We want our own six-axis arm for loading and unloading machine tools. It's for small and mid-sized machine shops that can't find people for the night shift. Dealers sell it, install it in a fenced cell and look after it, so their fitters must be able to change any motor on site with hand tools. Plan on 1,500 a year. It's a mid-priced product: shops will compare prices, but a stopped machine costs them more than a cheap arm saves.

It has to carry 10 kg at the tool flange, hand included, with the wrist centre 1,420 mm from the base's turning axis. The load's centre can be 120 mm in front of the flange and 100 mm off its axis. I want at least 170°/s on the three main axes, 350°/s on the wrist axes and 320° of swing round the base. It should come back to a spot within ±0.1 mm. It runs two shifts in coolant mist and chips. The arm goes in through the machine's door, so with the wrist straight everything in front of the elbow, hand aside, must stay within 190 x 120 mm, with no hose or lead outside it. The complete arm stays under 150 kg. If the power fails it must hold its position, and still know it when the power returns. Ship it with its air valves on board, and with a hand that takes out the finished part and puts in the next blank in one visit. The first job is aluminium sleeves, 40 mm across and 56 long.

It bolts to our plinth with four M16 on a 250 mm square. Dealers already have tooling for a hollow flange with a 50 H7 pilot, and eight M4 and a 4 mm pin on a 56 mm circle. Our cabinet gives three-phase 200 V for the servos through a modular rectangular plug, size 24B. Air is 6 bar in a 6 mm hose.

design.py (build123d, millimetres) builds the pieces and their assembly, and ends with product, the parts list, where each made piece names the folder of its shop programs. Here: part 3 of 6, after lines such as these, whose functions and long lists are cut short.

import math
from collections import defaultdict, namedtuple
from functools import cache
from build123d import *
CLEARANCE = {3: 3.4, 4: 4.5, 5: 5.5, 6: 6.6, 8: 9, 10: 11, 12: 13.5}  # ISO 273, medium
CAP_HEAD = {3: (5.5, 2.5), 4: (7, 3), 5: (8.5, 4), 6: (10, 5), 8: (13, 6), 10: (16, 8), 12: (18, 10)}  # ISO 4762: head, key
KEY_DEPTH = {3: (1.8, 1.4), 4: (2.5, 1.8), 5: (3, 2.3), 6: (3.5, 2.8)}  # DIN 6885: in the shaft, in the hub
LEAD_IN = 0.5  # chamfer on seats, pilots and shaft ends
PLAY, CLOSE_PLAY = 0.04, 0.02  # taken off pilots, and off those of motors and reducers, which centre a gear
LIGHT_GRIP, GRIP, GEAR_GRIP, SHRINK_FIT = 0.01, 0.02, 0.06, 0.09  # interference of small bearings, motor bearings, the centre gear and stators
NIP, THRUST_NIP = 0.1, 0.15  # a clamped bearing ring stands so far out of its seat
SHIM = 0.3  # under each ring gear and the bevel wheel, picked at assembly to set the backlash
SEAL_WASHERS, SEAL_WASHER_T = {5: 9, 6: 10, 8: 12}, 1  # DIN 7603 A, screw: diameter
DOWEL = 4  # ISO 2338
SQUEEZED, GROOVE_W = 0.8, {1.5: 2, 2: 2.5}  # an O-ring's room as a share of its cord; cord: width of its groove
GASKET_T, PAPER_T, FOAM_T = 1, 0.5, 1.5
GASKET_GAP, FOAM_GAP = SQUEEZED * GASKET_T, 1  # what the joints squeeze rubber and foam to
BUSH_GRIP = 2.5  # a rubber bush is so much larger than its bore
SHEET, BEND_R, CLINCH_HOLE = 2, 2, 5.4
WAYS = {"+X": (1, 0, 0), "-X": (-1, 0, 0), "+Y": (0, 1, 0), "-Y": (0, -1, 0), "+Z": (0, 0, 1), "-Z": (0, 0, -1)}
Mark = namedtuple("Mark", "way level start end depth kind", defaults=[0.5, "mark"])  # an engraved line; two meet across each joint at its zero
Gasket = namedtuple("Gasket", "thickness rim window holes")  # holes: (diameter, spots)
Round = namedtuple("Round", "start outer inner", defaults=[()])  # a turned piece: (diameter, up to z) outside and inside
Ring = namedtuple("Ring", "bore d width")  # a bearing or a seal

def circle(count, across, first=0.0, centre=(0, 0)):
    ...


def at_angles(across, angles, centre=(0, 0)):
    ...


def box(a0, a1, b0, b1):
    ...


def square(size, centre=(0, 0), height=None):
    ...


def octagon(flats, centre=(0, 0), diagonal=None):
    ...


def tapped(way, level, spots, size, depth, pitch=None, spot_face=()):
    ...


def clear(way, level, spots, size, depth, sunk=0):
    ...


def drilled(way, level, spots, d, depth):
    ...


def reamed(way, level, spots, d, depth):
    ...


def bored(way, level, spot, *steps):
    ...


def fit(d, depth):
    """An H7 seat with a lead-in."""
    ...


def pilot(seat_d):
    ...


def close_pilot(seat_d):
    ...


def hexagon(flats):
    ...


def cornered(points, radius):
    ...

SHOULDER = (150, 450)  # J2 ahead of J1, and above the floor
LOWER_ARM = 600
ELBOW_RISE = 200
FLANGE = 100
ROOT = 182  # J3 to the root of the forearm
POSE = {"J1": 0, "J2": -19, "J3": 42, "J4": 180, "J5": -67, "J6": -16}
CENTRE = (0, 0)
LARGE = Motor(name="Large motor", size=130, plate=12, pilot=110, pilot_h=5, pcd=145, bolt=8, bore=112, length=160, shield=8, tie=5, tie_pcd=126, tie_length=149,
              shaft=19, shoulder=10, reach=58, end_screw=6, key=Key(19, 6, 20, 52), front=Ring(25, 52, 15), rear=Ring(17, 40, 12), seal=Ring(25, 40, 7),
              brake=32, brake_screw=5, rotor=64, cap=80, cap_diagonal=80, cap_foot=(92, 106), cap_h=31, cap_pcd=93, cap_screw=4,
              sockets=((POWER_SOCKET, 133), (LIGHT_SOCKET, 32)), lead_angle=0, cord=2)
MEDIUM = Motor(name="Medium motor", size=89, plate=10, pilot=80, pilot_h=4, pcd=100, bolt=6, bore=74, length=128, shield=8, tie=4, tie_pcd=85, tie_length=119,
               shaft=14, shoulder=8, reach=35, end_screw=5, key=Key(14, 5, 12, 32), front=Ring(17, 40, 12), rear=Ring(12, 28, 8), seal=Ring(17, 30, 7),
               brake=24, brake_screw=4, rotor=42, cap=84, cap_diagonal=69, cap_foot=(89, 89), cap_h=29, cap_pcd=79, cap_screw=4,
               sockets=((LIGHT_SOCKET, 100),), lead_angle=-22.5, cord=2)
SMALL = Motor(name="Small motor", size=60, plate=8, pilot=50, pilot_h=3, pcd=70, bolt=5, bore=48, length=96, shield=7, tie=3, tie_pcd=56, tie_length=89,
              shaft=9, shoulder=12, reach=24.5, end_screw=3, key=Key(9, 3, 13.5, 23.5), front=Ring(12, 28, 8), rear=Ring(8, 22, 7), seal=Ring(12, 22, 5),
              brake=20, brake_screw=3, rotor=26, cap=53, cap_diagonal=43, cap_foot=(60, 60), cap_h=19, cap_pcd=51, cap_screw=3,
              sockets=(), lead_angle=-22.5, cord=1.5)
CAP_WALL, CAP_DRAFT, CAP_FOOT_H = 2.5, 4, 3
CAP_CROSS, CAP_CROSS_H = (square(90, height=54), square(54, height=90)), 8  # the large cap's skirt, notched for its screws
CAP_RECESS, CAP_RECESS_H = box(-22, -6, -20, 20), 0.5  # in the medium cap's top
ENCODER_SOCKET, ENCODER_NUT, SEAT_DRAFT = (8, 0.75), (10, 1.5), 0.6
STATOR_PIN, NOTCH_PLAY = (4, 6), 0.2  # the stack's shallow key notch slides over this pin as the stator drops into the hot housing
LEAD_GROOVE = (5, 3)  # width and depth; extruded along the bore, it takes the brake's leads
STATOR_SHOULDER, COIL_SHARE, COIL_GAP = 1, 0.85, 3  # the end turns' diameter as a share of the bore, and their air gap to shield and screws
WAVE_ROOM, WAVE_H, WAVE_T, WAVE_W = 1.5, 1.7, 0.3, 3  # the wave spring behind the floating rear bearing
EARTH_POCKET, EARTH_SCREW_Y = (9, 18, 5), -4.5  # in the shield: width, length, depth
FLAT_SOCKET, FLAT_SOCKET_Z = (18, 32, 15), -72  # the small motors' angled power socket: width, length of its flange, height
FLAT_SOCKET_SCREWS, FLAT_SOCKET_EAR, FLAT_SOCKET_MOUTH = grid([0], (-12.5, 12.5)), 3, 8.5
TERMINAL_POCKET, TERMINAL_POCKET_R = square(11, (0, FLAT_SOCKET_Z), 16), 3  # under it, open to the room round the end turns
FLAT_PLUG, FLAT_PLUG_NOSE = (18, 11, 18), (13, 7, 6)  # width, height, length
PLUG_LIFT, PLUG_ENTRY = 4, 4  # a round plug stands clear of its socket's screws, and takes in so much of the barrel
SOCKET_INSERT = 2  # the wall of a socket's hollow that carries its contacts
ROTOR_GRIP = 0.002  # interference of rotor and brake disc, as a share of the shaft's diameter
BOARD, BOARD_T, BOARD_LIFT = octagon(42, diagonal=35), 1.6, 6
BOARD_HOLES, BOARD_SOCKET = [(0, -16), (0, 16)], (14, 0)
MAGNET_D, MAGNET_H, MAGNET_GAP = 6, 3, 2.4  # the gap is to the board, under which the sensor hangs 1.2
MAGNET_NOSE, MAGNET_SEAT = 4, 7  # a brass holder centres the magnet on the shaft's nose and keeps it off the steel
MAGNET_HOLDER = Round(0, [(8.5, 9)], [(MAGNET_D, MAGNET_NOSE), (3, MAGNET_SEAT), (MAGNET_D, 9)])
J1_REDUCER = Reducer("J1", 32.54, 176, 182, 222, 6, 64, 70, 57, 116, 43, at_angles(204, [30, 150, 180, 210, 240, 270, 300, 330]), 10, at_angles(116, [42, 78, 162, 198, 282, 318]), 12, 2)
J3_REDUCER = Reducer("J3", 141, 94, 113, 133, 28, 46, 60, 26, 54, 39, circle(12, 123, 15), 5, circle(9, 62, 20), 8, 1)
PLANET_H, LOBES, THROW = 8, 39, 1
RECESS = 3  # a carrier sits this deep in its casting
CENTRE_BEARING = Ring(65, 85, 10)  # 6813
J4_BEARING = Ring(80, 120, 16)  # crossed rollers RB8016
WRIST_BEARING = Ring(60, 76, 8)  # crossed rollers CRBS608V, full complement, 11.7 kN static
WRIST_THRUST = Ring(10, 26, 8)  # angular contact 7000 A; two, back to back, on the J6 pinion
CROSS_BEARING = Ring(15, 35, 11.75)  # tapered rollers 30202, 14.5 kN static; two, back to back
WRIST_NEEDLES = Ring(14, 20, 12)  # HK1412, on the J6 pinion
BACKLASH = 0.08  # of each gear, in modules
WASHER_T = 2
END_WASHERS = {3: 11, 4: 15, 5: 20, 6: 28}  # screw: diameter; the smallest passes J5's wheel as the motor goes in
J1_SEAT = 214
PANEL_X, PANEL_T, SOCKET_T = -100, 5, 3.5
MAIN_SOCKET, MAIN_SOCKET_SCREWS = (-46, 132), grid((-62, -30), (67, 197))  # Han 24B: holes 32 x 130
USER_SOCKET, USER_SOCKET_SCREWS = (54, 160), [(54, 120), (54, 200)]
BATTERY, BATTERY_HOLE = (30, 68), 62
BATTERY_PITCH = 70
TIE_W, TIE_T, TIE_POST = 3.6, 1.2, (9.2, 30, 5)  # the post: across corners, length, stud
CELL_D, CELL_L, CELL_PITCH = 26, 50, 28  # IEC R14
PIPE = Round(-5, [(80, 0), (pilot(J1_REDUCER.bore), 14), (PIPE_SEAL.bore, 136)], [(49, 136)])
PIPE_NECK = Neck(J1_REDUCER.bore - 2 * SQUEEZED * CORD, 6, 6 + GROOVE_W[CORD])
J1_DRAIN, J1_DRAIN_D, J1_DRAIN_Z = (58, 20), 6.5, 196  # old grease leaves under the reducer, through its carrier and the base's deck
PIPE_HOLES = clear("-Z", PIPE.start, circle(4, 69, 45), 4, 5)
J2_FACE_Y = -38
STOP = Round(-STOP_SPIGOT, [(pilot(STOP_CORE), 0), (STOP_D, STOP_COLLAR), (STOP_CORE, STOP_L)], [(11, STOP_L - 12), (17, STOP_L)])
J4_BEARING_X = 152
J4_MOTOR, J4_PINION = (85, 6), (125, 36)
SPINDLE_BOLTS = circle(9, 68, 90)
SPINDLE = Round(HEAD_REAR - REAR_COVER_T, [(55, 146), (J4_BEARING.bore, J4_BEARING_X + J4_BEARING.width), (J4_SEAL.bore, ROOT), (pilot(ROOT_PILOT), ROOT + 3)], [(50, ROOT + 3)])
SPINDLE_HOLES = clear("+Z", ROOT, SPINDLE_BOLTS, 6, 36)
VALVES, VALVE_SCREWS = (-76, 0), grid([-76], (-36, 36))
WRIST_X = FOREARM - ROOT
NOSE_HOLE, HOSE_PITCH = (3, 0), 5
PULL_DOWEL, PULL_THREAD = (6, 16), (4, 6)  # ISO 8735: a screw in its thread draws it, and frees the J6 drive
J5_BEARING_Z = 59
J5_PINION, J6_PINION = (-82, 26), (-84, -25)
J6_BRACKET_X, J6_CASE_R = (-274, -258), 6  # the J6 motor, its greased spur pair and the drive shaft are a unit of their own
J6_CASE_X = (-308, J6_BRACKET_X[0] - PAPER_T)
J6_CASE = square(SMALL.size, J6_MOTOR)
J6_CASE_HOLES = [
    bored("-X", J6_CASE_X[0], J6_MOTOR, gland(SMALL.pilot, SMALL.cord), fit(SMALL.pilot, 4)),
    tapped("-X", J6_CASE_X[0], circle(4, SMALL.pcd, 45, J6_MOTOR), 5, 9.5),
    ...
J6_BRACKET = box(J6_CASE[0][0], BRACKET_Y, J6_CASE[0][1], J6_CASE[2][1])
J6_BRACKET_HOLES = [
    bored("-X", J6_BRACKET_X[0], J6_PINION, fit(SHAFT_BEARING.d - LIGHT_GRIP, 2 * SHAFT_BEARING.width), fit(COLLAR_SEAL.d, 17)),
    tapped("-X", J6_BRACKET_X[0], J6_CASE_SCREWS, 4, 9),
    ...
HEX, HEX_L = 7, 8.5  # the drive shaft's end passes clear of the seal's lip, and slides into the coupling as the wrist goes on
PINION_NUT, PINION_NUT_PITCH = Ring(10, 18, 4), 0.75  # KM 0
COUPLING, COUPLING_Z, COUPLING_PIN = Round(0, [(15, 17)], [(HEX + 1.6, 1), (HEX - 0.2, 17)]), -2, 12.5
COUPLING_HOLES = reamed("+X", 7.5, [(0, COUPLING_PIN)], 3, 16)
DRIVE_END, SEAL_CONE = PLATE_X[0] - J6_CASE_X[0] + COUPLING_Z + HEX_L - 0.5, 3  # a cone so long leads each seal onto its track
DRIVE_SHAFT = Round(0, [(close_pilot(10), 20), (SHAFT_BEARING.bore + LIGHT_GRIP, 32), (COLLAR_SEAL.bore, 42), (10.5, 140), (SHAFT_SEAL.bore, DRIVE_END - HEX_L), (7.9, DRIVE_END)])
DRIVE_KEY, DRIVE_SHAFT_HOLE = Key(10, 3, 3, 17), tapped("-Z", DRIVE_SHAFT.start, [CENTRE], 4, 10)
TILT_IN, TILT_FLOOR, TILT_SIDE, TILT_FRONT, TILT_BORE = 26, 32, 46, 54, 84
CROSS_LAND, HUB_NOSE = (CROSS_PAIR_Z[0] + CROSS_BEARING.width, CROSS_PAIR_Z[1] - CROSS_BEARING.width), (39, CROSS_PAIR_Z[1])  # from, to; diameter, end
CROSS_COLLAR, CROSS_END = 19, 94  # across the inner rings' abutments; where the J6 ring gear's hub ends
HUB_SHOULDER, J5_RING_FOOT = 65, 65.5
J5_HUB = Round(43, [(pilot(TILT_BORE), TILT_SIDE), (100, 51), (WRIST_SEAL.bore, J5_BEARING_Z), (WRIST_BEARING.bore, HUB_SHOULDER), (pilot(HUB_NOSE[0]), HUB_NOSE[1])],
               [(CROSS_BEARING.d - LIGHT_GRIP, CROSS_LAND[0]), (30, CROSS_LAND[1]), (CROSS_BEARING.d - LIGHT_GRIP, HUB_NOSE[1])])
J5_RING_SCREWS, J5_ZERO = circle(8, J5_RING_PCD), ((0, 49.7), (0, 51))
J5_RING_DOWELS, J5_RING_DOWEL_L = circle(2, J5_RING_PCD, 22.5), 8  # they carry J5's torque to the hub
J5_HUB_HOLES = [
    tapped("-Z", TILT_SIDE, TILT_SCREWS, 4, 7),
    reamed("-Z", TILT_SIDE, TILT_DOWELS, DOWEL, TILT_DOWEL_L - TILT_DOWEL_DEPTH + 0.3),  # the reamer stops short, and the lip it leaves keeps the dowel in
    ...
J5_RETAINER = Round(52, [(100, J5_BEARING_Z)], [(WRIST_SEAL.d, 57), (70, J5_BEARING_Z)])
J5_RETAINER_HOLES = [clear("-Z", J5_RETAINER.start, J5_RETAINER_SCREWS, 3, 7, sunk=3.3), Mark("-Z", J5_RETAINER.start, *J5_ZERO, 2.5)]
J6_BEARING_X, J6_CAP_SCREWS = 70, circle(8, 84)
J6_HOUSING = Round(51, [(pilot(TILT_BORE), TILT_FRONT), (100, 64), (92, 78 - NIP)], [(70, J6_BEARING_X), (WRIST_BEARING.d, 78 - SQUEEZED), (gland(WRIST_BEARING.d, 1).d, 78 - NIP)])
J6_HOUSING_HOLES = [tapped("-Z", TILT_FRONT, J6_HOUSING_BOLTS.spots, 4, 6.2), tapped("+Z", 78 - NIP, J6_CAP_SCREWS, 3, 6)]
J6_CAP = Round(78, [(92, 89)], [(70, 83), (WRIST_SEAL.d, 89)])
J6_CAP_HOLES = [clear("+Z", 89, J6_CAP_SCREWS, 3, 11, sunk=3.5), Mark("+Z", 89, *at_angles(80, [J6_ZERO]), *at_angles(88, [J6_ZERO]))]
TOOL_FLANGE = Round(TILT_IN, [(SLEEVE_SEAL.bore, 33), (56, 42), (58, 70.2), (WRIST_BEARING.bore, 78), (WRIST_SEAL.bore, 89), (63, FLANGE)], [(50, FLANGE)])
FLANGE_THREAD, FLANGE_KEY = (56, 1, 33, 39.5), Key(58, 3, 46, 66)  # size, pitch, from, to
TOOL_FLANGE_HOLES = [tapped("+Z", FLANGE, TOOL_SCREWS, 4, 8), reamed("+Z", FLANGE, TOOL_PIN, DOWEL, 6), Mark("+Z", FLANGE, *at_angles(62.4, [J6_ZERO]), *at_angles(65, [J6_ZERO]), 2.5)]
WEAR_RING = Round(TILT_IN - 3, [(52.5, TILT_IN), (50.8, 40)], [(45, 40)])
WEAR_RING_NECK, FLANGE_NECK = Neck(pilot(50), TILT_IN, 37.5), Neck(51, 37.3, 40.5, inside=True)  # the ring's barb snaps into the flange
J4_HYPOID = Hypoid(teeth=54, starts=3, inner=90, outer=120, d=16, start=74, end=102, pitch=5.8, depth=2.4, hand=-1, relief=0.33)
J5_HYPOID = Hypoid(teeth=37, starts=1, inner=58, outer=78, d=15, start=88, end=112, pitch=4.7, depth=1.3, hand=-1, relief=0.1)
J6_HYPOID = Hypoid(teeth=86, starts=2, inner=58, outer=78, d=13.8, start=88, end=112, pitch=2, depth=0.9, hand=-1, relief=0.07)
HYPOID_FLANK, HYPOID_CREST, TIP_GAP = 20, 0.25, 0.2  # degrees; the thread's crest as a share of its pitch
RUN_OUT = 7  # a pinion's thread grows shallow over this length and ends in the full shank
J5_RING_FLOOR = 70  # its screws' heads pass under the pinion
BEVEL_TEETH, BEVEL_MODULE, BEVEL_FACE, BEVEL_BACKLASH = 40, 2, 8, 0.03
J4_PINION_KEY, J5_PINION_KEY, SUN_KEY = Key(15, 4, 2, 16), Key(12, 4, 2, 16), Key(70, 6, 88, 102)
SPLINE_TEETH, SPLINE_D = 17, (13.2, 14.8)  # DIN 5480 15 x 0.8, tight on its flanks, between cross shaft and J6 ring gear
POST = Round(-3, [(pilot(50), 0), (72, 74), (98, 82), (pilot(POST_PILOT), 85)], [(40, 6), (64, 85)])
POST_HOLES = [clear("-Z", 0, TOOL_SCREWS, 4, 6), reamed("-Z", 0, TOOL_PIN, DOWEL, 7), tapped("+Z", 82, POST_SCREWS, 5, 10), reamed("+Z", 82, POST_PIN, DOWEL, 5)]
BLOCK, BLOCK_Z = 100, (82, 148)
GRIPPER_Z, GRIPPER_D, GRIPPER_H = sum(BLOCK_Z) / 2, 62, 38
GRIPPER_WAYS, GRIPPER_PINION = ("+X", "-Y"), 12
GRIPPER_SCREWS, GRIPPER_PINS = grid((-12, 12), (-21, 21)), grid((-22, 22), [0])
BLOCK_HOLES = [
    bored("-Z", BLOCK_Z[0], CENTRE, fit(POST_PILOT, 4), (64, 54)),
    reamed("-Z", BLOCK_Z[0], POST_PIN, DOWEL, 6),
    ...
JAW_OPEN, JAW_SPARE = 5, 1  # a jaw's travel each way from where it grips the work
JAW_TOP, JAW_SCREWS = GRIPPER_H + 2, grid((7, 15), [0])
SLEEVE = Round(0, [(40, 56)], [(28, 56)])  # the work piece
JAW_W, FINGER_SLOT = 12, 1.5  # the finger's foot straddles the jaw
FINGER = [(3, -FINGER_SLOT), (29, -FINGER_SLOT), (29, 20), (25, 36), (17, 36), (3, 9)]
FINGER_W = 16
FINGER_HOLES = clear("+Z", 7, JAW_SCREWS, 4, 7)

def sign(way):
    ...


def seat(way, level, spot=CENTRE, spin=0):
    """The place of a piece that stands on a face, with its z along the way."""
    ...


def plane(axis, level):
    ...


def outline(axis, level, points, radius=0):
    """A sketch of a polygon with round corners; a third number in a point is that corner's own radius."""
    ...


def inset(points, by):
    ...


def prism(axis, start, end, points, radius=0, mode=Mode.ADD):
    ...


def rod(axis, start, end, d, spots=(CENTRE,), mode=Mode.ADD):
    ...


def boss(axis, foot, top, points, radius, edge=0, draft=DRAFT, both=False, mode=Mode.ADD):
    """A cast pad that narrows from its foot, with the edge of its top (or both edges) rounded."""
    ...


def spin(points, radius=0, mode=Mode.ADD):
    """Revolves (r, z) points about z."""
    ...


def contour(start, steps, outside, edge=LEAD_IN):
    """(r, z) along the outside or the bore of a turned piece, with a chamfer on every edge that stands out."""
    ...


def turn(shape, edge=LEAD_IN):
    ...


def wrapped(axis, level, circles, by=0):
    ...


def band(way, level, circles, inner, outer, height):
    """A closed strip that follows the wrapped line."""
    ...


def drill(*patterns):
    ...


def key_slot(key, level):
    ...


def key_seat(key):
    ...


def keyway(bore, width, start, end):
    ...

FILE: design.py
def make_j6_gear_case():
    with BuildPart() as case:
        prism("X", *J6_CASE_X, J6_CASE, J6_CASE_R)
        drill(*J6_CASE_HOLES)
    return case.part


def make_j6_bracket():
    with BuildPart() as bracket:
        prism("X", *J6_BRACKET_X, J6_BRACKET, J6_CASE_R)
        drill(*J6_BRACKET_HOLES)
    return bracket.part


def make_gripper_block():
    with BuildPart() as block:
        prism("Z", *BLOCK_Z, square(BLOCK), 2)
        drill(*BLOCK_HOLES)
    return block.part


def make_finger():
    with BuildPart() as finger:
        prism("Y", -FINGER_W / 2, FINGER_W / 2, FINGER)
        rod("Z", FINGER_HOLES.level, 40, SLEEVE.outer[0][0], mode=Mode.SUBTRACT)
        prism("Z", -FINGER_SLOT, 0, square(80, height=JAW_W + PLAY), mode=Mode.SUBTRACT)
        drill(FINGER_HOLES)
    return finger.part


def turned(shape, *holes, key=None, neck=None, edge=LEAD_IN):
    with BuildPart() as piece:
        turn(shape, edge)
        drill(*holes)
        if key:
            key_seat(key)
        if neck:
            spin(box(*sorted([neck.d / 2, 0 if neck.inside else neck.d]), neck.start, neck.end), mode=Mode.SUBTRACT)
    return piece.part


def make_cable_pipe():
    return turned(PIPE, PIPE_HOLES, neck=PIPE_NECK)


def make_j2_stop():
    return turned(STOP)


def make_j4_spindle():
    return turned(SPINDLE, SPINDLE_HOLES)


def make_j5_hub():
    return turned(J5_HUB, *J5_HUB_HOLES)


def make_j5_retainer():
    return turned(J5_RETAINER, *J5_RETAINER_HOLES)


def make_j6_housing():
    return turned(J6_HOUSING, *J6_HOUSING_HOLES)


def make_j6_seal_cap():
    return turned(J6_CAP, *J6_CAP_HOLES)


def make_tool_flange():
    return turned(TOOL_FLANGE, *TOOL_FLANGE_HOLES, key=FLANGE_KEY, neck=FLANGE_NECK)


def make_wear_ring():
    return turned(WEAR_RING, neck=WEAR_RING_NECK)


def make_coupling():
    with BuildPart() as coupling:
        add(turned(COUPLING, COUPLING_HOLES))
        prism("Z", 0, COUPLING.outer[0][1], hexagon(HEX), mode=Mode.SUBTRACT)
    return coupling.part


def hex_end(start, end):
    with BuildSketch(plane("Z", start)) as waste:
        Circle(HEX)
        Polygon(*hexagon(pilot(HEX)), align=None, mode=Mode.SUBTRACT)
    extrude(waste.sketch, end - start, dir=(0, 0, 1), mode=Mode.SUBTRACT)


def drive_shaft_profile(shape):
    """(r, z) from the rear: square shoulders up to the collar, and a cone at each step down from there."""
    (first, _), (last, end) = shape.outer[0], shape.outer[-1]
    points = [(first / 2 - LEAD_IN, shape.start), (first / 2, shape.start + LEAD_IN)]
    for (d, z), (following, _) in zip(shape.outer, shape.outer[1:]):
        points += [(d / 2, z - SEAL_CONE * (following < d)), (following / 2, z)]
    return points + [(last / 2, end - 2 * LEAD_IN), (last / 2 - 2 * LEAD_IN, end)]


def make_j6_drive_shaft():
    with BuildPart() as shaft:
        spin([(0, DRIVE_SHAFT.start), *drive_shaft_profile(DRIVE_SHAFT), (0, DRIVE_END)])
        drill(DRIVE_SHAFT_HOLE)
        key_seat(DRIVE_KEY)
        hex_end(DRIVE_END - HEX_L, DRIVE_END)
    return shaft.part


def make_magnet_holder():
    return turned(MAGNET_HOLDER, edge=0)


def make_gripper_post():
    return turned(POST, *POST_HOLES)


def make_work_piece():
    return turned(SLEEVE)


def tooth_gap(gear):
    """The involute gap between two teeth, centred on +x."""
    pitch = gear.module * gear.teeth / 2
    base, root, tip = pitch * math.cos(math.radians(20)), pitch + (gear.shift - 1.25) * gear.module, pitch + (gear.shift + 1.1) * gear.module
    involute = lambda r: math.sqrt(max(r * r / base / base - 1, 0)) - math.acos(min(base / r, 1))
    half = lambda r: (math.pi / 2 + BACKLASH - 2 * gear.shift * math.tan(math.radians(20))) / gear.teeth - involute(pitch) + involute(r)
    first = max(base, root)
    flank = [(r * math.cos(half(r)), r * math.sin(half(r))) for r in (root, first, (first + tip) / 2, tip)]
    with BuildSketch() as gap:
        with BuildLine():
            for side in (1, -1):
                foot, *curve = [(x, side * y) for x, y in flank]
                ThreePointArc(*curve)
                if first > root:
                    Line(foot, curve[0])
            Line(flank[0], (flank[0][0], -flank[0][1]))
            Polyline(flank[-1], (tip + gear.module, 0), (flank[-1][0], -flank[-1][1]))
        make_face()
    return gap.sketch


def make_gear(gear):
    with BuildPart() as wheel:
        turn(gear.blank, 0.3)
        with BuildSketch(plane("Z", gear.start)):
            with PolarLocations(0, gear.teeth, 180 / gear.teeth):
                add(tooth_gap(gear))
        extrude(amount=gear.end - gear.start, dir=(0, 0, 1), mode=Mode.SUBTRACT)
        if gear.key:
            keyway(gear.blank.inner[0][0], gear.key, 0, gear.blank.inner[0][1])
    return wheel.part


# ---------------------------------------------------------------- Motor pieces

def flange_back(m):
    """Where the front bearing ends; the brake clamps its outer ring in the flange."""
    return m.pilot_h - m.seal.width - 2 - m.front.width


def housing_end(m):
    return m.shield - m.length


def shield_face(m):
    """Where the rear bearing and the shield's spigot end."""
    return housing_end(m) + WAVE_ROOM + m.rear.width


def housing_shape(m):
    """The stator stops on the bore's shoulder. Flange and shield go on with liquid gasket."""
    return Round(housing_end(m), [(m.size, -m.plate)], [(m.bore, coil_span(m)[1][1]), (front_bore(m), -m.plate)])


def front_bore(m):
    return m.bore - 2 * STATOR_SHOULDER

def tie_spots(m):
    return circle(4, m.tie_pcd, 22.5)


def brake_spots(m):
    return circle(3, m.bore - 3.2 * m.brake_screw, 60)


def flange_holes(m):
    return [
        bored("-Z", flange_back(m) + NIP, CENTRE, fit(m.front.d - GRIP, m.front.width - NIP), (m.seal.d - 3, m.front.width + 3)),
        tapped("-Z", flange_back(m) + NIP, brake_spots(m), m.brake_screw, 2 * m.brake_screw),
        tapped("-Z", -m.plate, tie_spots(m), m.tie, 1.2 * m.tie + 1.6),
        clear("-Z", -m.plate, circle(4, m.pcd, 45), m.bolt, m.plate),
        bored("+Z", m.pilot_h, CENTRE, fit(m.seal.d, m.seal.width)),
    ]


def make_motor_flange(m):
    with BuildPart() as flange:
        prism("Z", -m.plate, 0, square(m.size), m.bolt + 1)
        turn(Round(-1, [(close_pilot(m.pilot), m.pilot_h)]))
        turn(Round(flange_back(m) + NIP, [(pilot(front_bore(m)), -1)]))
        drill(*flange_holes(m))
    return flange.part


def pin_spot(m):
    """Near the end at which the stator goes in."""
    return 0, coil_span(m)[1][0] + STATOR_PIN[0]


def pin_tip(m):
    return round(0.48 * m.bore, 1)


def lead_groove(m):
    """The two ends of a slot that opens into the bore."""
    width, depth = LEAD_GROOVE
    return [(*at_angles(across, [m.lead_angle])[0], width / 2) for across in (m.bore - 2 * width, m.bore + 2 * depth - width)]


def housing_holes(m):
    through = (m.size - m.bore) / 2 + 4
    holes = [reamed("+Y", m.size / 2, [pin_spot(m)], STATOR_PIN[0], through)]
    for socket, z in m.sockets:
        holes += [drilled("+X", m.size / 2, [(0, -z)], socket.pocket, through), tapped("+X", m.size / 2, square(socket.pitch, (0, -z)), 3, 6)]
    if m is SMALL:
        holes.append(tapped("+X", m.size / 2, [(0, FLAT_SOCKET_Z + along) for _, along in FLAT_SOCKET_SCREWS], 3, through))
    return holes


def make_motor_housing(m):
    with BuildPart() as housing:
        prism("Z", housing_end(m), -m.plate, octagon(m.size), 3)
        spin([(0, housing_end(m)), *contour(housing_end(m), housing_shape(m).inner, False), (0, -m.plate)], mode=Mode.SUBTRACT)
        rod("Z", -m.length, 0, CLEARANCE[m.tie], tie_spots(m), Mode.SUBTRACT)
        extrude(wrapped("Z", 0, lead_groove(m)), m.length, dir=WAYS["-Z"], mode=Mode.SUBTRACT)
        if m is SMALL:
            prism("X", 0, m.size / 2, TERMINAL_POCKET, TERMINAL_POCKET_R, Mode.SUBTRACT)
        drill(*housing_holes(m))
    return housing.part


def earth_pocket(m):
    return square(EARTH_POCKET[0], ((m.rear.d + m.bore) / 4, 0), EARTH_POCKET[1])


def earth_hole(m):
    """In the pocket's bare floor."""
    return tapped("+Z", shield_face(m) - EARTH_POCKET[2], [((m.rear.d + m.bore) / 4, EARTH_SCREW_Y)], 4, 6.5)


def shield_holes(m):
    return [
        clear("-Z", -m.length, tie_spots(m), m.tie, m.shield, sunk=m.tie + 0.3),
        tapped("-Z", -m.length, circle(4, m.cap_pcd, 45), m.cap_screw, shield_face(m) + m.length + 1.5),
        tapped("-Z", -m.length, BOARD_HOLES, 3, 5.5),
        bored("+Z", shield_face(m), CENTRE, fit(m.rear.d + CLOSE_PLAY, m.rear.width + WAVE_ROOM), (m.rear.bore + 2, shield_face(m) + m.length + 1)),
        earth_hole(m),
    ]


def make_motor_shield(m):
    with BuildPart() as shield:
        prism("Z", -m.length, housing_end(m), octagon(m.size), 3)
        turn(Round(housing_end(m) - 1, [(pilot(m.bore), shield_face(m))]))
        prism("Z", earth_hole(m).level, shield_face(m), earth_pocket(m), 3.5, Mode.SUBTRACT)
        drill(*shield_holes(m))
    return shield.part


def holder_level(m):
    """Where the magnet's holder begins."""
    return -m.length - BOARD_LIFT + MAGNET_GAP + MAGNET_H + MAGNET_SEAT


def shaft_shape(m):
    """Rear bearing, rotor, brake hub and front bearing each stop on a shoulder."""
    journal = m.front.bore
    return Round(holder_level(m) - MAGNET_NOSE, [
        (pilot(MAGNET_D), holder_level(m) + 0.3), (m.rear.bore, shield_face(m)), (m.rear.bore + 3, shield_face(m) + 2), (journal, coil_span(m)[1][1]),
        (journal + 2, brake_hub_end(m)), (journal + 4, flange_back(m)), (journal, m.shoulder), (m.shaft, m.reach)])


def shaft_hole(m):
    return tapped("+Z", m.reach, [CENTRE], m.end_screw, 3 * m.end_screw)


def make_motor_shaft(m):
    return turned(shaft_shape(m), shaft_hole(m), key=m.key)


def cap_socket(m):
    z = m.cap_h / 2 + 1
    return tapped("+X", m.cap / 2 + 1, [(0, z)], ENCODER_SOCKET[0], 6, ENCODER_SOCKET[1])


def nut_seat(m, z=0):
    """The flat inside a cap on which the socket's lock nut bears."""
    return m.cap / 2 - 2 - z * math.tan(math.radians(SEAT_DRAFT))


def cap_outside(m):
    with BuildPart() as cap:
        boss("Z", 0, CAP_FOOT_H, octagon(m.cap_foot[0], diagonal=m.cap_foot[1]), 3)
        boss("Z", 0, m.cap_h, octagon(m.cap, diagonal=m.cap_diagonal), 4, edge=3, draft=CAP_DRAFT)
        boss("Z", 1, m.cap_h / 2 + 8.7, box(m.cap / 2 - 9, m.cap / 2 + 1, -8.7, 8.7), 1, draft=SEAT_DRAFT)  # seat of the encoder's socket
        if m is MEDIUM:
            boss("Z", m.cap_h, m.cap_h - CAP_RECESS_H, CAP_RECESS, 5, draft=CAP_DRAFT, mode=Mode.SUBTRACT)
        if m is LARGE:
            for bar in CAP_CROSS:
                boss("Z", 0, CAP_CROSS_H, bar, 4, edge=1, draft=CAP_DRAFT)
            with BuildPart(mode=Mode.PRIVATE) as rib:
                loft([outline("Z", 1, box(36, 45.5, -1.2, 1.2)), outline("Z", m.cap_h - 5, box(36, 38.8, -0.8, 0.8))])
            with Locations(*[Rot(0, 0, angle) * Pos(0, y) for angle in (0, 90, 180, 270) for y in (-12, 12)]):
                add(rib.part)
    return cap.part


def cap_inside(m):
    with BuildPart() as room:
        boss("Z", 0, m.cap_h - CAP_WALL, inset(octagon(m.cap, diagonal=m.cap_diagonal), CAP_WALL), 2, edge=1.2, draft=CAP_DRAFT)
        boss("Z", 0, m.cap_h / 2 + 6.8, box(m.cap / 2 - 12, nut_seat(m), -6.7, 6.7), 0.5, draft=SEAT_DRAFT)  # room for the lock nut
        if m is LARGE:
            for bar in CAP_CROSS:
                boss("Z", 0, CAP_CROSS_H - CAP_WALL, inset(bar, CAP_WALL), 2, edge=1, draft=CAP_DRAFT)
    return room.part


def make_cap_moulding(m):
    with BuildPart() as cap:
        add(cap_outside(m))
        add(cap_inside(m), mode=Mode.SUBTRACT)
        rod("Z", 0, CAP_FOOT_H, CLEARANCE[m.cap_screw], circle(4, m.cap_pcd, 45), Mode.SUBTRACT)
    return cap.part


def make_motor_cap(m):
    with BuildPart() as cap:
        add(make_cap_moulding(m))
        drill(cap_socket(m))
    return cap.part


def cap_level(m):
    return -m.length - GASKET_GAP


def cap_gasket(m):
    return Gasket(GASKET_T, cornered(octagon(m.cap_foot[0], diagonal=m.cap_foot[1] + 0.6), 3), cornered(inset(octagon(m.cap, diagonal=m.cap_diagonal), CAP_WALL), 2),
                  [(CLEARANCE[m.cap_screw], circle(4, m.cap_pcd, 45))])


def make_encoder_board():
    with BuildPart() as board:
        prism("Z", 0, BOARD_T, BOARD)
        rod("Z", 0, BOARD_T, 3.2, BOARD_HOLES, Mode.SUBTRACT)
    return board.part


# ---------------------------------------------------------------- Bought pieces

@cache
def make_screw(size, length):
    head, key = CAP_HEAD[size]
    with BuildPart() as screw:
        spin([(0, -length), (0.38 * size, -length), (size / 2, 0.12 * size - length), (size / 2, 0), (head / 2, 0), (head / 2, 0.9 * size), (0.45 * head, size), (0, size)])
        prism("Z", 0.45 * size, size, circle(6, key / math.cos(math.pi / 6)), mode=Mode.SUBTRACT)
    return screw.part


@cache
def make_tube(bore, d, length):
    return turned(Round(0, [(d, length)], [(bore, length)] if bore else ()), edge=0 if bore else 0.2)


def make_pull_dowel():
    """Ground to m6, which is its grip in a reamed hole."""
    d, length = PULL_DOWEL
    return turned(Round(0, [(d + LIGHT_GRIP, length)]), drilled("+Z", length, [CENTRE], *PULL_THREAD))


def make_end_washer(screw):
    return make_tube(CLEARANCE[screw], END_WASHERS[screw], WASHER_T)


def inner_land(ring):
    return ring.bore + 0.32 * (ring.d - ring.bore)


def make_inner_ring(ring):
    return make_tube(ring.bore, inner_land(ring), ring.width)


def make_outer_ring(ring):
    return make_tube(inner_land(ring) + 0.1, ring.d, ring.width)


def make_floating_ring(ring, inner):
    """One ring of a bearing whose outer ring slides in its seat, held by the balls alone; their row is drawn on the inner one."""
    ball = 0.2 * (ring.d - ring.bore) + (0 if inner else 0.1)
    with BuildPart() as piece:
        add(make_inner_ring(ring) if inner else make_outer_ring(ring))
        with Locations((0, 0, ring.width / 2)):
            Torus(inner_land(ring) / 2, ball / 2, mode=Mode.ADD if inner else Mode.SUBTRACT)
    return piece.part


@cache
def make_roller_ring(ring, inner):
    """One ring of a crossed-roller bearing; the row of rollers is drawn on the inner one."""
    r, half, roller = (ring.bore + ring.d) / 4 + (-0.03 if inner else 0.03), ring.width / 2, ring.width / 4
    far = (ring.bore if inner else ring.d) / 2
    with BuildPart() as piece:
        spin([(far, 0), (r, 0), (r, half - roller), (r + roller, half), (r, half + roller), (r, ring.width), (far, ring.width)])
    return piece.part


def make_needle_bearing(ring):
    return make_tube(ring.bore + PLAY, ring.d, ring.width)


@cache
def make_seal(ring):
    lip, rim, w = ring.bore / 2, ring.d / 2, ring.width
    with BuildPart() as seal:
        spin([(lip + 0.8, 0), (rim, 0), (rim, w), (rim - 1.1, w), (rim - 1.1, 1.4), (lip + 1.8, 1.4), (lip + 1.6, w - 0.6), (lip + 0.5, w - 0.6), (lip, w - 1.4)])
    return seal.part


@cache
def make_o_ring(bore, cord):
    with BuildPart() as ring:
        Torus((bore + cord) / 2, cord / 2)
    return ring.part


def make_groove_ring(groove):
    """An O-ring as it lies in its groove."""
    line = wrapped(groove.way[1], groove.level - sign(groove.way) * SQUEEZED * groove.cord / 2, groove.circles).wire()
    with BuildPart() as ring:
        with BuildSketch(Plane(line @ 0, z_dir=line % 0)):
            Circle(groove.cord / 2)
        sweep(path=line)
    return ring.part


def ring_size(groove):
    """Bore and cord of the O-ring for a round groove."""
    return 2 * groove.circles[0][2] - groove.cord, groove.cord


def make_seal_washer(screw):
    return make_tube(screw + 0.2, SEAL_WASHERS[screw], SEAL_WASHER_T)


def make_tie(tie):
    return band("+" + tie.axis, tie.level - TIE_W / 2, tie.circles, 0, TIE_T, TIE_W)


def make_tie_post():
    corners, length, stud = TIE_POST
    with BuildPart() as post:
        prism("Z", 0, length, circle(6, corners))
        rod("Z", -stud, 0, 5)
    return post.part


def make_bush(seat_d, leads=()):
    """It closes round each of the four hoses, and round these leads."""
    with BuildPart() as bush:
        turn(Round(0, [(seat_d + BUSH_GRIP, 8)]), 1.5)
        for d, spots in [(4, square(HOSE_PITCH)), *leads]:
            rod("Z", 0, 8, d, spots, Mode.SUBTRACT)
    return bush.part


def make_earth_lug():
    with BuildPart() as lug:
        rod("Z", 0, 1, 9)
        prism("Z", 0, 1, box(-2.5, 2.5, 0, 14))
        prism("Z", 0, 5, box(-2.5, 2.5, 7, 14))
        rod("Z", 0, 1, 4.3, mode=Mode.SUBTRACT)
    return lug.part


@cache
def make_key(key):
    with BuildPart() as piece:
        extrude(key_slot(key, key.shaft / 2 - KEY_DEPTH[key.width][0]), key.width)
    return piece.part


def coil_span(m):
    """The stator with its end turns, and the laminations alone."""
    first, last, turns = shield_face(m) + COIL_GAP, flange_back(m) - m.brake - m.brake_screw - COIL_GAP, round(m.size / 15)
    return (first, last), (first + turns, last - turns)


def make_stator(m):
    whole, stack = coil_span(m)
    with BuildPart() as stator:
        turn(Round(whole[0], [(COIL_SHARE * m.bore, stack[0]), (m.bore + SHRINK_FIT, stack[1]), (COIL_SHARE * m.bore, whole[1])],
                   [(m.rotor + 5, stack[0]), (m.rotor + 1, stack[1]), (m.rotor + 5, whole[1])]))
        rod("Z", *whole, 2.5, circle(12, m.rotor + 1.6, 15), Mode.SUBTRACT)
        half = (STATOR_PIN[0] + NOTCH_PLAY) / 2
        prism("Z", *stack, box(-half, half, pin_tip(m) - NOTCH_PLAY / 2, m.bore), mode=Mode.SUBTRACT)  # the key notch, behind a tooth
    return stator.part


def make_rotor(m):
    _, (first, last) = coil_span(m)
    with BuildPart() as rotor:
        turn(Round(first, [(m.rotor, last)], [(m.front.bore * (1 - ROTOR_GRIP), last)]))
        rod("Z", first, last, 2, circle(8, m.rotor, 22.5), Mode.SUBTRACT)
    return rotor.part


def brake_disc(m):
    """Diameter, and where it lies."""
    first = flange_back(m) - m.brake + 3
    return m.bore - 5 * m.brake_screw, first, first + 3


def brake_hub_end(m):
    return brake_disc(m)[2] + 8


def make_brake_body(m):
    d, first, last = brake_disc(m)
    back, hub = flange_back(m), m.front.bore + 11
    return turned(Round(back - m.brake, [(front_bore(m) - 2, back)], [(hub, first - 0.1), (d + 1, last + 0.1), (hub, back)]), clear("+Z", back, brake_spots(m), m.brake_screw, m.brake), edge=0.2)


def make_brake_disc(m):
    d, first, last = brake_disc(m)
    return turned(Round(first - 2, [(m.front.bore + 9, first), (d, last), (m.front.bore + 9, brake_hub_end(m))],
                        [((m.front.bore + 2) * (1 - ROTOR_GRIP), brake_hub_end(m))]), edge=0.2)


def make_wave_spring(m):
    """It bears on the outer ring alone."""
    d = m.rear.d - 0.4
    crest, rise = (d - WAVE_W) / 2, WAVE_H - WAVE_T
    wave = [(k * crest / 8, rise / 2 * (1 + math.cos(k * math.pi / 4))) for k in range(-11, 12)]
    with BuildPart() as spring:
        with BuildSketch(Plane.XZ):
            with BuildLine():
                faces = [Spline(*[(x, z + lift) for x, z in wave]) for lift in (0, WAVE_T)]
                for end in (0, 1):
                    Line(faces[0] @ end, faces[1] @ end)
            make_face()
        extrude(amount=d, both=True)
        rod("Z", -1, WAVE_H + 1, d, mode=Mode.INTERSECT)
        rod("Z", -1, WAVE_H + 1, d - 2 * WAVE_W, mode=Mode.SUBTRACT)
    return spring.part


def make_motor_earth_lug():
    with BuildPart() as lug:
        rod("Z", 0, 1, 7.5)
        prism("Z", 0, 1, box(-2, 2, 0, 10))
        prism("Z", 0, 4, box(-2, 2, 5, 10))
        rod("Z", 0, 1, 4.3, mode=Mode.SUBTRACT)
    return lug.part


Plug = namedtuple("Plug", "d out leg")  # its lead leaves along +x, so far out from the seat and at the end of the leg
PLUGS = {"Power plug": Plug(33, 50, 52), "Brake plug": Plug(22, 46, 26), "J3 power plug": Plug(22, 26, 24),
         "Encoder plug": Plug(16, 18, 32), "Small plug": Plug(11, 9, 22), "Flat plug": Plug(9, 11, 15)}
ENCODER_SHANK, SMALL_NOSE = 5.5, (8, 14)  # the small encoder plug is pushed over this part of its socket's leg


def plug_elbow(d, out, leg, nut=True):
    with Locations((0, 0, out)):
        Sphere(0.43 * d)
    rod("X", 0, leg, 0.6 * d, [(0, out)])
    if nut:
        prism("X", 0.55 * leg, 0.85 * leg, circle(6, 0.88 * d, centre=(0, out)))


def make_motor_socket(socket):
    """Its cores are crimped on outside the motor, and fold into foot and pocket as it goes straight on."""
    with BuildPart() as body:
        prism("Z", 0, socket.height, square(socket.flange), 3)
        turn(Round(socket.height - 1, [(socket.barrel, socket.height + PLUG_LIFT + PLUG_ENTRY)]))
        rod("Z", 0, socket.height - SOCKET_INSERT, socket.pocket, mode=Mode.SUBTRACT)
        rod("Z", 0, socket.height, CLEARANCE[3], square(socket.pitch), Mode.SUBTRACT)
    return body.part


def make_plug(kind, socket):
    """A keyed angle plug with its coupling ring."""
    (d, out, leg), foot = PLUGS[kind], socket.height + PLUG_LIFT
    with BuildPart() as plug:
        turn(Round(foot, [(d, 0.72 * out), (0.72 * d, out)]), 0.3)
        plug_elbow(d, out, leg)
        rod("Z", foot, foot + PLUG_ENTRY, socket.barrel, mode=Mode.SUBTRACT)
    return plug.part


def encoder_stem(d, out):
    turn(Round(-ENCODER_SHANK, [(ENCODER_SOCKET[0], 0), (d, 0.2 * out), (0.8 * d, 0.28 * out), (d, 0.62 * out), (0.72 * d, out)]), 0.3)


def make_encoder_plug():
    """A socket with its keyed angle plug."""
    d, out, leg = PLUGS["Encoder plug"]
    with BuildPart() as plug:
        encoder_stem(d, out)
        plug_elbow(d, out, leg)
    return plug.part


def make_small_encoder_socket():
    d, out, _ = PLUGS["Small plug"]
    with BuildPart() as socket:
        encoder_stem(d, out)
        plug_elbow(d, out, SMALL_NOSE[1], nut=False)
    return socket.part


def make_small_encoder_plug():
    d, out, leg = PLUGS["Small plug"]
    with BuildPart() as plug:
        rod("X", SMALL_NOSE[0], leg - 3, d - 2, [(0, out)])
        rod("X", leg - 3, leg, d - 4, [(0, out)])
        rod("X", *SMALL_NOSE, 0.6 * d, [(0, out)], Mode.SUBTRACT)
    return plug.part


def make_flat_socket():
    """Flanged and angled: its mouth looks along +x, across the motor."""
    (width, length, height), (wide, high, deep) = FLAT_SOCKET, FLAT_PLUG_NOSE
    with BuildPart() as socket:
        prism("Z", 0, FLAT_SOCKET_EAR, square(width, height=length), 4)
        prism("Z", FLAT_SOCKET_EAR, height, square(width), 1.5)
        prism("Z", 0, height - SOCKET_INSERT, box(-5.5, 1.5, -7, 7), 2, Mode.SUBTRACT)  # room for the cores
        prism("X", width / 2 - deep, width / 2, square(wide, (0, FLAT_SOCKET_MOUTH), high), 1, Mode.SUBTRACT)
        rod("Z", 0, FLAT_SOCKET_EAR, CLEARANCE[3], FLAT_SOCKET_SCREWS, Mode.SUBTRACT)
    return socket.part


def make_flat_plug():
    """It latches as it is pushed in, and needs no tool; its hood fits the keyed insert either way round."""
    (width, height, length), (wide, high, deep), (d, out, leg) = FLAT_PLUG, FLAT_PLUG_NOSE, PLUGS["Flat plug"]
    with BuildPart() as plug:
        boss("Z", 0, length, square(width, height=height), 2, edge=1, draft=0)
        prism("Z", -deep, 0, square(wide, height=high), 1)
        rod("X", 0, leg, d, [(0, out)])
        prism("Y", -3, 3, [(-width / 2, 1), (-width / 2, length - 4), (-width / 2 - 2, length - 4)])  # the latch's release
    return plug.part


def main_bearing(r):
    return Ring(r.body - 32, r.body - 12, 9)


def disc_levels(r):
    return 23, (r.length + 6) / 2, r.length - 17


def pillar_spots(r):
    return at_angles(r.cranks, [42, 78, 162, 198, 282, 318])


def make_reducer_case(r):
    bearing, (low, _, high) = main_bearing(r), disc_levels(r)
    below = (r.flange - 2, r.flange_to - 13) if r is J1_REDUCER else (r.body, r.flange_from)
    holes = drilled("+Z", r.flange_to, r.case_spots, r.case_bolt, 26) if r is J1_REDUCER else clear("+Z", r.flange_to, r.case_spots, r.case_bolt, r.flange_to - r.flange_from)
    way = "-Y" if r is J3_REDUCER else "+X"
    zero = Mark(way, sign(way) * below[0] / 2, (0, 6), (0, 16))
    return turned(Round(6, [below, (r.flange, r.flange_to), (close_pilot(r.body), r.length)], [(bearing.d, low), (bearing.d - 8, high), (bearing.d, r.length)]), holes, zero)


def make_reducer_carrier(r):
    bearing, (low, _, high) = main_bearing(r), disc_levels(r)
    with BuildPart() as carrier:
        turn(Round(0, [(close_pilot(r.carrier), 5.5), (bearing.d - 0.1, 13), (bearing.bore + 8, low - bearing.width), (bearing.bore - 0.06, low)], [(r.bore, low)]))
        turn(Round(high, [(bearing.bore - 0.06, high + bearing.width), (bearing.bore + 8, r.length)], [(r.bore, r.length)]))
        rod("Z", low - 1, high + 1, r.cranks / 5, pillar_spots(r))
        rod("Z", low - 4, r.length, r.cranks / 7, circle(3, r.cranks), Mode.SUBTRACT)
        if r is J1_REDUCER:
            drill(clear("+Z", r.length, r.carrier_spots, 12, r.length, sunk=12.5), bored("+Z", r.length, CENTRE, fit(CENTRE_BEARING.d, CENTRE_BEARING.width), (76, 12)),
                  drilled("-Z", 0, PIPE_HOLES.spots, 4, 9), drilled("-Z", 0, [J1_DRAIN], J1_DRAIN_D, low))
        else:
            drill(drilled("-Z", 0, r.carrier_spots, r.carrier_bolt, 19))
    return carrier.part


def make_cycloid_disc(r):
    low, middle, _ = disc_levels(r)
    across = main_bearing(r).d - 8.4 - 2 * THROW
    with BuildPart() as disc:
        with BuildSketch():
            with BuildLine():
                roots, tips = circle(LOBES, across - 4 * THROW), circle(LOBES, across, 180 / LOBES)
                for k in range(LOBES):
                    ThreePointArc(roots[k - 1], tips[k - 1], roots[k])
            make_face()
            Circle(r.bore / 2 + 2, mode=Mode.SUBTRACT)
            with Locations(*circle(3, r.cranks)):
                Circle(r.cranks / 10, mode=Mode.SUBTRACT)
            with Locations(*pillar_spots(r)):
                Circle(r.cranks / 10 + THROW + 0.3, mode=Mode.SUBTRACT)
            if r is J1_REDUCER:
                with Locations(J1_DRAIN):
                    Circle(J1_DRAIN_D / 2 + THROW, mode=Mode.SUBTRACT)
        extrude(amount=middle - low - 0.6, dir=(0, 0, 1))
    return disc.part


def make_crank(r):
    """A crankshaft with its two eccentrics and its planet wheel."""
    low, middle, high = disc_levels(r)
    with BuildPart() as crank:
        turn(Round(low - 4, [(r.cranks / 7, r.length + 1), (r.planet, r.length + 1 + PLANET_H)]))
        rod("Z", low + 0.1, middle - 0.1, r.cranks / 5, [(THROW, 0)])
        rod("Z", middle + 0.1, high - 0.1, r.cranks / 5, [(-THROW, 0)])
    return crank.part


def make_j1_sun():
    r = J1_REDUCER
    return turned(Round(r.length - CENTRE_BEARING.width, [(65, r.length), (70, r.length + 1), (72, 82), (76, SUN_KEY.start - 1), (70 + GEAR_GRIP, 108), (65, 118)], [(r.bore, 118)]), key=SUN_KEY)


def input_end(r, motor_y, face_y):
    """How far from the motor's face the input gear ends."""
    return motor_y - face_y - RECESS + r.length + 1 + PLANET_H


def make_input_gear(r, m, end):
    with BuildPart() as gear:
        turn(Round(m.shoulder, [(r.bore - 2, m.reach + 6), (r.cranks - r.planet - 1, end)], [(m.shaft, m.reach + 1), (CLEARANCE[m.end_screw], end)]))  # grease passes round its hub
        keyway(m.shaft, m.key.width, m.shoulder, m.reach)
    return gear.part


def thread_flanks(h, depth):
    """Where the pinion's two flanks lie along it from the middle of a crest, so deep under the crest."""
    return [side * (HYPOID_CREST * h.pitch / 2 + depth * math.tan(math.radians(HYPOID_FLANK))) for side in (-1, 1)]


def pinion_thread(h):
    """Cuts a hypoid pinion's worm-like teeth; a crest passes +x where they start."""
    lead, root = h.starts * h.pitch, h.depth + TIP_GAP
    section = [(h.d / 2 - depth, thread_flanks(h, depth)[k] + h.pitch * (1 - k)) for depth, k in [(-0.1, 1), (root, 1), (root, 0), (-0.1, 0)]]
    with BuildPart() as groove:
        with BuildLine() as path:
            Helix(lead, lead, h.d / 2, lefthand=h.hand < 0)
        sweep(outline("Y", 0, section), path.wire(), is_frenet=True)
    for k in range(-h.starts - 1, math.ceil((h.end - h.start) / h.pitch)):
        add(Pos(0, 0, h.start + k * h.pitch) * groove.part, mode=Mode.SUBTRACT)


def face_teeth(h, ring, shaft):
    """Cuts a ring gear's spiral gaps: the tracks of the pinion's thread, with the two at these places."""
    pinion = ring.inverse() * shaft
    toward = Vector(0, 0, -1 if h is J5_HYPOID else 1)
    side = (pinion.inverse() * Pos(pinion.position + toward)).position
    crest = h.start + h.hand * h.starts * h.pitch * math.atan2(side.Y, side.X) / (2 * math.pi)
    along = (pinion * Pos(0, 0, 1)).position - pinion.position
    offset, nearest = pinion.position.cross(along).Z, -pinion.position.dot(along)
    stations = [nearest - math.sqrt((h.inner / 2 - 1 + k * ((h.outer - h.inner) / 2 + 2) / 4) ** 2 - offset ** 2) for k in range(5)]
    degrees_a_mm = math.copysign(360 / h.teeth / h.pitch, offset)
    with BuildPart() as gap:
        for depth in (-TIP_GAP, h.depth + 0.1):
            line = pinion.position + toward * (h.d / 2 - depth)
            with BuildSketch(plane("Z", line.Z)):
                with BuildLine():
                    flanks = [Spline(*[tuple((line + along * z).rotate(Axis.Z, (crest + flank + way * h.relief - z) * degrees_a_mm))[:2] for z in stations])
                              for way, flank in zip((-1, 1), thread_flanks(h, depth))]
                    for end in (0, 1):
                        Line(flanks[0] @ end, flanks[1] @ end)
                make_face()
        loft(ruled=True)
    with PolarLocations(0, h.teeth):
        add(gap.part, mode=Mode.SUBTRACT)


J4_BOLT_X = 138


def make_j4_ring_gear():
    h = J4_HYPOID
    with BuildPart() as gear:
        turn(Round(J4_PINION[0] + h.d / 2 - h.depth, [(h.outer, 145), (96, J4_BEARING_X - SHIM)], [(h.inner, J4_BOLT_X), (57, 145.5), (J4_BEARING.bore, J4_BEARING_X - SHIM)]))
        face_teeth(h, J4_TURNING, J4_SHAFT)
        drill(clear("-Z", J4_BOLT_X, SPINDLE_BOLTS, 6, 8))
    return gear.part


def make_j5_ring_gear():
    h = J5_HYPOID
    tips = -J5_PINION[0] - h.d / 2 + h.depth
    with BuildPart() as gear:
        turn(Round(J5_RING_FOOT, [(pilot(WRIST_BEARING.bore), J5_BEARING_Z + WRIST_BEARING.width + SHIM), (66, 71), (h.outer, tips)], [(HUB_NOSE[0], J5_RING_FLOOR), (h.inner, tips)]), 0.3)
        face_teeth(h, J5_TURNING, J5_SHAFT)
        drill(clear("+Z", J5_RING_FLOOR, J5_RING_SCREWS, 4, 4.5), reamed("-Z", J5_RING_FOOT, J5_RING_DOWELS, DOWEL, J5_RING_DOWEL_L / 2))
    return gear.part


def spline():
    root, tip = SPLINE_D
    return [at_angles(d, [360 * (k + share) / SPLINE_TEETH])[0] for k in range(SPLINE_TEETH) for d, share in [(root, -0.38), (tip, -0.12), (tip, 0.12), (root, 0.38)]]


def make_j6_ring_gear():
    h, foot = J6_HYPOID, HUB_NOSE[1] + SHIM
    tips = -J6_PINION[0] + h.d / 2 - h.depth
    with BuildPart() as gear:
        spin([(0, foot), (CROSS_COLLAR / 2, foot), (CROSS_COLLAR / 2, foot + 1), (13, foot + 1), (13, 92), (h.inner / 2, 92), (h.inner / 2, tips), (h.outer / 2, tips),
              (h.outer / 2, 97), (10.5, 97), (10.5, CROSS_END), (0, CROSS_END)])
        face_teeth(h, CROSS_SHAFT, J6_FRONT)
        prism("Z", foot, CROSS_END, spline(), mode=Mode.SUBTRACT)
    return gear.part


def hypoid_pinion(h, start, tail, shoulder, journal):
    """A tail for the thrust bearings, the needles' journal, and the toothed head with its run-out."""
    rod("Z", h.start, h.end, h.d)
    pinion_thread(h)
    turn(Round(start, [(tail, shoulder), (journal, h.start)]), 0.3)
    spin([(0, h.start - 1), ((h.d - TIP_GAP) / 2, h.start - 1), (h.d / 2 - h.depth - 1.5 * TIP_GAP, h.start + RUN_OUT), (0, h.start + RUN_OUT)])


def make_keyed_pinion(h, key, bearings, journal):
    with BuildPart() as pinion:
        hypoid_pinion(h, 0.5, key.shaft, THRUST_Z + bearings, journal)
        key_seat(key)
        drill(drilled("-Z", 0.5, [CENTRE], 5, 14))
    return pinion.part


def make_j6_pinion():
    tail = COUPLING_Z + COUPLING.outer[0][1] - HEX_L
    with BuildPart() as pinion:
        hypoid_pinion(J6_HYPOID, tail, WRIST_THRUST.bore, THRUST_Z + 2 * WRIST_THRUST.width, WRIST_NEEDLES.bore)
        hex_end(tail, tail + HEX_L)
        drill(drilled("+X", 5, [(0, COUPLING_Z + COUPLING_PIN)], 3, 11))
    return pinion.part


def bevel_point(face, height):
    """(r, z) on a mitre gear whose apex is the origin: so far in from its heel, so many modules above the pitch cone."""
    cone = BEVEL_MODULE * BEVEL_TEETH / math.sqrt(2)
    share = 1 - face / cone
    return tuple(share * (cone + way * height * BEVEL_MODULE) / math.sqrt(2) for way in (1, -1))


def bevel_flank(height):
    """A point of the involute on the back cone, in modules: across from the tooth's middle, and above the pitch cone."""
    pitch = BEVEL_TEETH / math.sqrt(2)
    base, r = pitch * math.cos(math.radians(20)), pitch + height
    involute = lambda radius: math.sqrt(radius * radius / base / base - 1) - math.acos(base / radius)
    half = (math.pi - BEVEL_BACKLASH / BEVEL_MODULE) / 4 / pitch + involute(pitch) - involute(r)
    return r * math.sin(half), r * math.cos(half) - pitch


def bevel_teeth(first):
    with BuildPart() as tooth:
        sections = []
        for face in (0.1, BEVEL_FACE - 0.1):
            r, z = bevel_point(face, 0)
            module = 2 * r / BEVEL_TEETH
            with BuildSketch(Plane((r, 0, z), x_dir=(0, 1, 0), z_dir=(-1, 0, -1)), mode=Mode.PRIVATE) as section:
                with BuildLine():
                    flanks = [Spline(*[(side * module * a, module * b) for a, b in map(bevel_flank, (-1.5, -1, -0.5, 0, 0.5, 1))]) for side in (-1, 1)]
                    for end in (0, 1):
                        Line(flanks[0] @ end, flanks[1] @ end)
                make_face()
            sections.append(section.sketch)
        loft(sections, ruled=True)
    with PolarLocations(0, BEVEL_TEETH, first):
        add(tooth.part)


def make_bevel_pinion():
    back, collar, journal = bevel_point(0, -1.8), CROSS_COLLAR / 2, CROSS_BEARING.bore / 2
    (toe_r, toe_z), heel = bevel_point(BEVEL_FACE, -1.25), bevel_point(0, -1.25)
    with BuildPart() as pinion:
        spin([(0, toe_z), (toe_r, toe_z), heel, back, (collar, back[1]), (collar, TILT_SIDE), (journal, TILT_SIDE), (journal, HUB_NOSE[1]), (0, HUB_NOSE[1])])
        prism("Z", HUB_NOSE[1], CROSS_END - 0.5, spline())
        bevel_teeth(0)
        drill(drilled("+Z", CROSS_END - 0.5, [CENTRE], 5, 12))
    return pinion.part


def make_bevel_wheel():
    (toe_r, toe_z), heel = bevel_point(BEVEL_FACE, -1.25), bevel_point(0, -1.25)
    with BuildPart() as wheel:
        spin([(29, 39), (31.8, 39), (31.8, toe_z), (toe_r, toe_z), heel, (33, 47), (33, J6_BEARING_X - SHIM), (29, J6_BEARING_X - SHIM)])
        bevel_teeth(180 / BEVEL_TEETH)
        keyway(FLANGE_KEY.shaft, FLANGE_KEY.width, 39, J6_BEARING_X)
    return wheel.part


def make_ring_nut():
    with BuildPart() as nut:
        turn(Round(34, [(63, 39)], [(FLANGE_THREAD[0], 39)]), 0.2)
        rod("Z", 34, 36, 3, circle(4, 63, 45), Mode.SUBTRACT)
    return nut.part


def make_pinion_nut():
    with BuildPart() as nut:
        turn(Round(0, [(13.5, 1), (PINION_NUT.d, PINION_NUT.width)], [(PINION_NUT.bore, PINION_NUT.width)]), 0.2)
        rod("Z", 0, PINION_NUT.width, 3, circle(4, PINION_NUT.d - 1), Mode.SUBTRACT)
    return nut.part


def make_eyebolt():
    with BuildPart() as eye:
        turn(Round(-17, [(10, 0), (25, 6), (16, 9)]))
        with Locations(seat("+X", 0, (0, 23))):
            Torus(17.5, 5)
    return eye.part


def make_sight_glass(size, shank):
    with BuildPart() as glass:
        rod("Z", -shank, 0, size)
        prism("Z", 0, size / 4, circle(6, 1.45 * size), 2)
        rod("Z", size / 4 - 1, size / 4, 0.8 * size, mode=Mode.SUBTRACT)
    return glass.part


def make_main_socket():
    with BuildPart() as socket:
        prism("Z", 0, SOCKET_T, square(43, height=140), 4)
        prism("Z", SOCKET_T, 27, square(43, height=120), 4)
        for end in (1, -1):
            for x in (-24, 21):
                prism("X", x, x + 3, [(end * 18, 14), (end * 30, 12), (end * 56, 26), (end * 52, 42), (end * 30, 42), (end * 22, 30)], 3)
            rod("X", -25.5, 25.5, 8, [(end * 24, 18)])  # the lever's rivets
            for x in (-25, 22):
                rod("X", x, x + 3, 8, [(end * 33, 37)])  # and its rollers' studs
        rod("Z", 0, SOCKET_T, CLEARANCE[4], [(y - MAIN_SOCKET[0], z - MAIN_SOCKET[1]) for y, z in MAIN_SOCKET_SCREWS], Mode.SUBTRACT)
    return socket.part


def make_main_hood():
    with BuildPart() as hood:
        boss("Z", 27, 88, square(41.8, height=120), 5, edge=3, draft=0)
        prism("Z", 88, 98, circle(6, 40, 30, (0, -30)), 2)
        rod("Z", 98, 112, 30, [(0, -30)])
    return hood.part


def make_user_socket():
    with BuildPart() as socket:
        prism("Z", 0, SOCKET_T, square(34, height=90), 4)
        boss("Z", SOCKET_T, 50, square(34, height=70), 3, edge=2, draft=0)
        rod("Z", 0, SOCKET_T, CLEARANCE[4], [(0, z - USER_SOCKET[1]) for _, z in USER_SOCKET_SCREWS], Mode.SUBTRACT)
    return socket.part


def make_round_socket():
    return turned(Round(-8, [(20, 0), (28, 4), (24, 12), (34, 26)]), edge=1.5)


def make_air_fitting():
    with BuildPart() as fitting:
        turn(Round(-8, [(12, 0), (13, 18)]))
        prism("Z", 0, 6, circle(6, 19.6))
        rod("Z", -8, 18, 6.2, mode=Mode.SUBTRACT)
    return fitting.part


def make_cable_gland():
    with BuildPart() as body:
        turn(Round(-8, [(20, 0), (24, 14)]), 1.5)
        prism("Z", 0, 5, circle(6, 31), 2)
        rod("Z", -8, 14, 14, mode=Mode.SUBTRACT)
    return body.part


def make_lock_nut(size, flats, height):
    with BuildPart() as nut:
        prism("Z", 0, height, circle(6, flats / math.cos(math.pi / 6)))
        rod("Z", 0, height, size, mode=Mode.SUBTRACT)
    return nut.part


def make_grommet(hole):
    return turned(Round(-SHEET - 2, [(hole + 5, -SHEET), (hole, 0), (hole + 5, 2)], [(hole - 4, 2)]), edge=0.8)

def make_clinch_nut():
    return turned(Round(-0.9, [(CLINCH_HOLE, 0), (7.9, 2)], [(4, 2)]), edge=0)


def make_battery_case():
    with BuildPart() as case:
        prism("Z", -44, 0, square(BATTERY_HOLE - 1), 5)
        prism("Z", 0, SOCKET_T, square(80), 5)
        rod("Z", -41, SOCKET_T, CELL_D + 0.4, square(CELL_PITCH), Mode.SUBTRACT)
        rod("Z", 0, SOCKET_T, CLEARANCE[4], square(BATTERY_PITCH), Mode.SUBTRACT)
    return case.part


def make_battery_cap():
    with BuildPart() as cap:
        prism("Z", SOCKET_T, SOCKET_T + 4, square(80), 5)
        boss("Z", SOCKET_T + 4, 16, square(62), 10, edge=3, draft=10)
        rod("Z", SOCKET_T, CELL_L - 41, CELL_D + 0.4, square(CELL_PITCH), Mode.SUBTRACT)
        rod("Z", SOCKET_T, SOCKET_T + 4, CLEARANCE[4], square(BATTERY_PITCH)[1::2], Mode.SUBTRACT)
        rod("Z", SOCKET_T, SOCKET_T + 4, 7.6, square(BATTERY_PITCH)[::2], Mode.SUBTRACT)
    return cap.part


def make_cell():
    return turned(Round(0, [(CELL_D, CELL_L - 1.5), (7, CELL_L)]))


def make_valves():
    with BuildPart() as valves:
        prism("Z", 0, 6, square(44, height=84), 2)
        prism("Z", 6, 24, square(44, height=56), 2)
        for y in (-12, 12):
            prism("Z", 24, 52, square(76, (8, y), 18), 2)
        rod("Z", 0, 6, CLEARANCE[4], [(0, y) for _, y in VALVE_SCREWS], Mode.SUBTRACT)
    return valves.part


def make_gripper_body():
    with BuildPart() as body:
        turn(Round(0, [(GRIPPER_D, GRIPPER_H)]), 1)
        prism("Z", 24, 32, square(42 + 2 * JAW_OPEN, height=20.1), mode=Mode.SUBTRACT)
        prism("Z", 32, GRIPPER_H, square(42 + 2 * JAW_OPEN, height=JAW_W + 0.1), mode=Mode.SUBTRACT)
        rod("Z", 17.8, 24, GRIPPER_PINION + 0.1, mode=Mode.SUBTRACT)
        drill(clear("+Z", GRIPPER_H, GRIPPER_SCREWS, 5, GRIPPER_H, sunk=7), reamed("-Z", 0, GRIPPER_PINS, DOWEL, 6))
    return body.part


def make_gripper_jaw():
    with BuildPart() as jaw:
        prism("Z", 24.05, 31.95, box(JAW_SPARE, 21, -10, 10))
        prism("Z", 31, JAW_TOP, box(JAW_SPARE, 21, -JAW_W / 2, JAW_W / 2))
        drill(drilled("+Z", JAW_TOP, JAW_SCREWS, 4, 8))
    return jaw.part


# ---------------------------------------------------------------- Places

BASE = Rot(0, 0, 90)
TURRET = BASE * Rot(0, 0, POSE["J1"])
ARM = TURRET * Pos(SHOULDER[0], 0, SHOULDER[1]) * Rot(0, POSE["J2"], 0)
ELBOW = ARM * Pos(0, 0, LOWER_ARM) * Rot(0, POSE["J3"], 0)
FORE = ELBOW * Pos(ROOT, 0, ELBOW_RISE) * Rot(POSE["J4"], 0, 0)
WRIST = FORE * Pos(WRIST_X, 0, 0)
TILT = WRIST * Rot(0, POSE["J5"], 0)
J6_TURNING = TILT * seat("+X", 0, spin=POSE["J6"])
HAND = J6_TURNING * Pos(0, 0, FLANGE)

J1_CARRIER, J1_CASE = BASE * Pos(0, 0, J1_SEAT), TURRET * Pos(0, 0, J1_SEAT)
J2_CARRIER, J2_CASE = TURRET * seat("-Y", J2_FACE_Y + RECESS, SHOULDER), ARM * seat("-Y", J2_FACE_Y + RECESS)
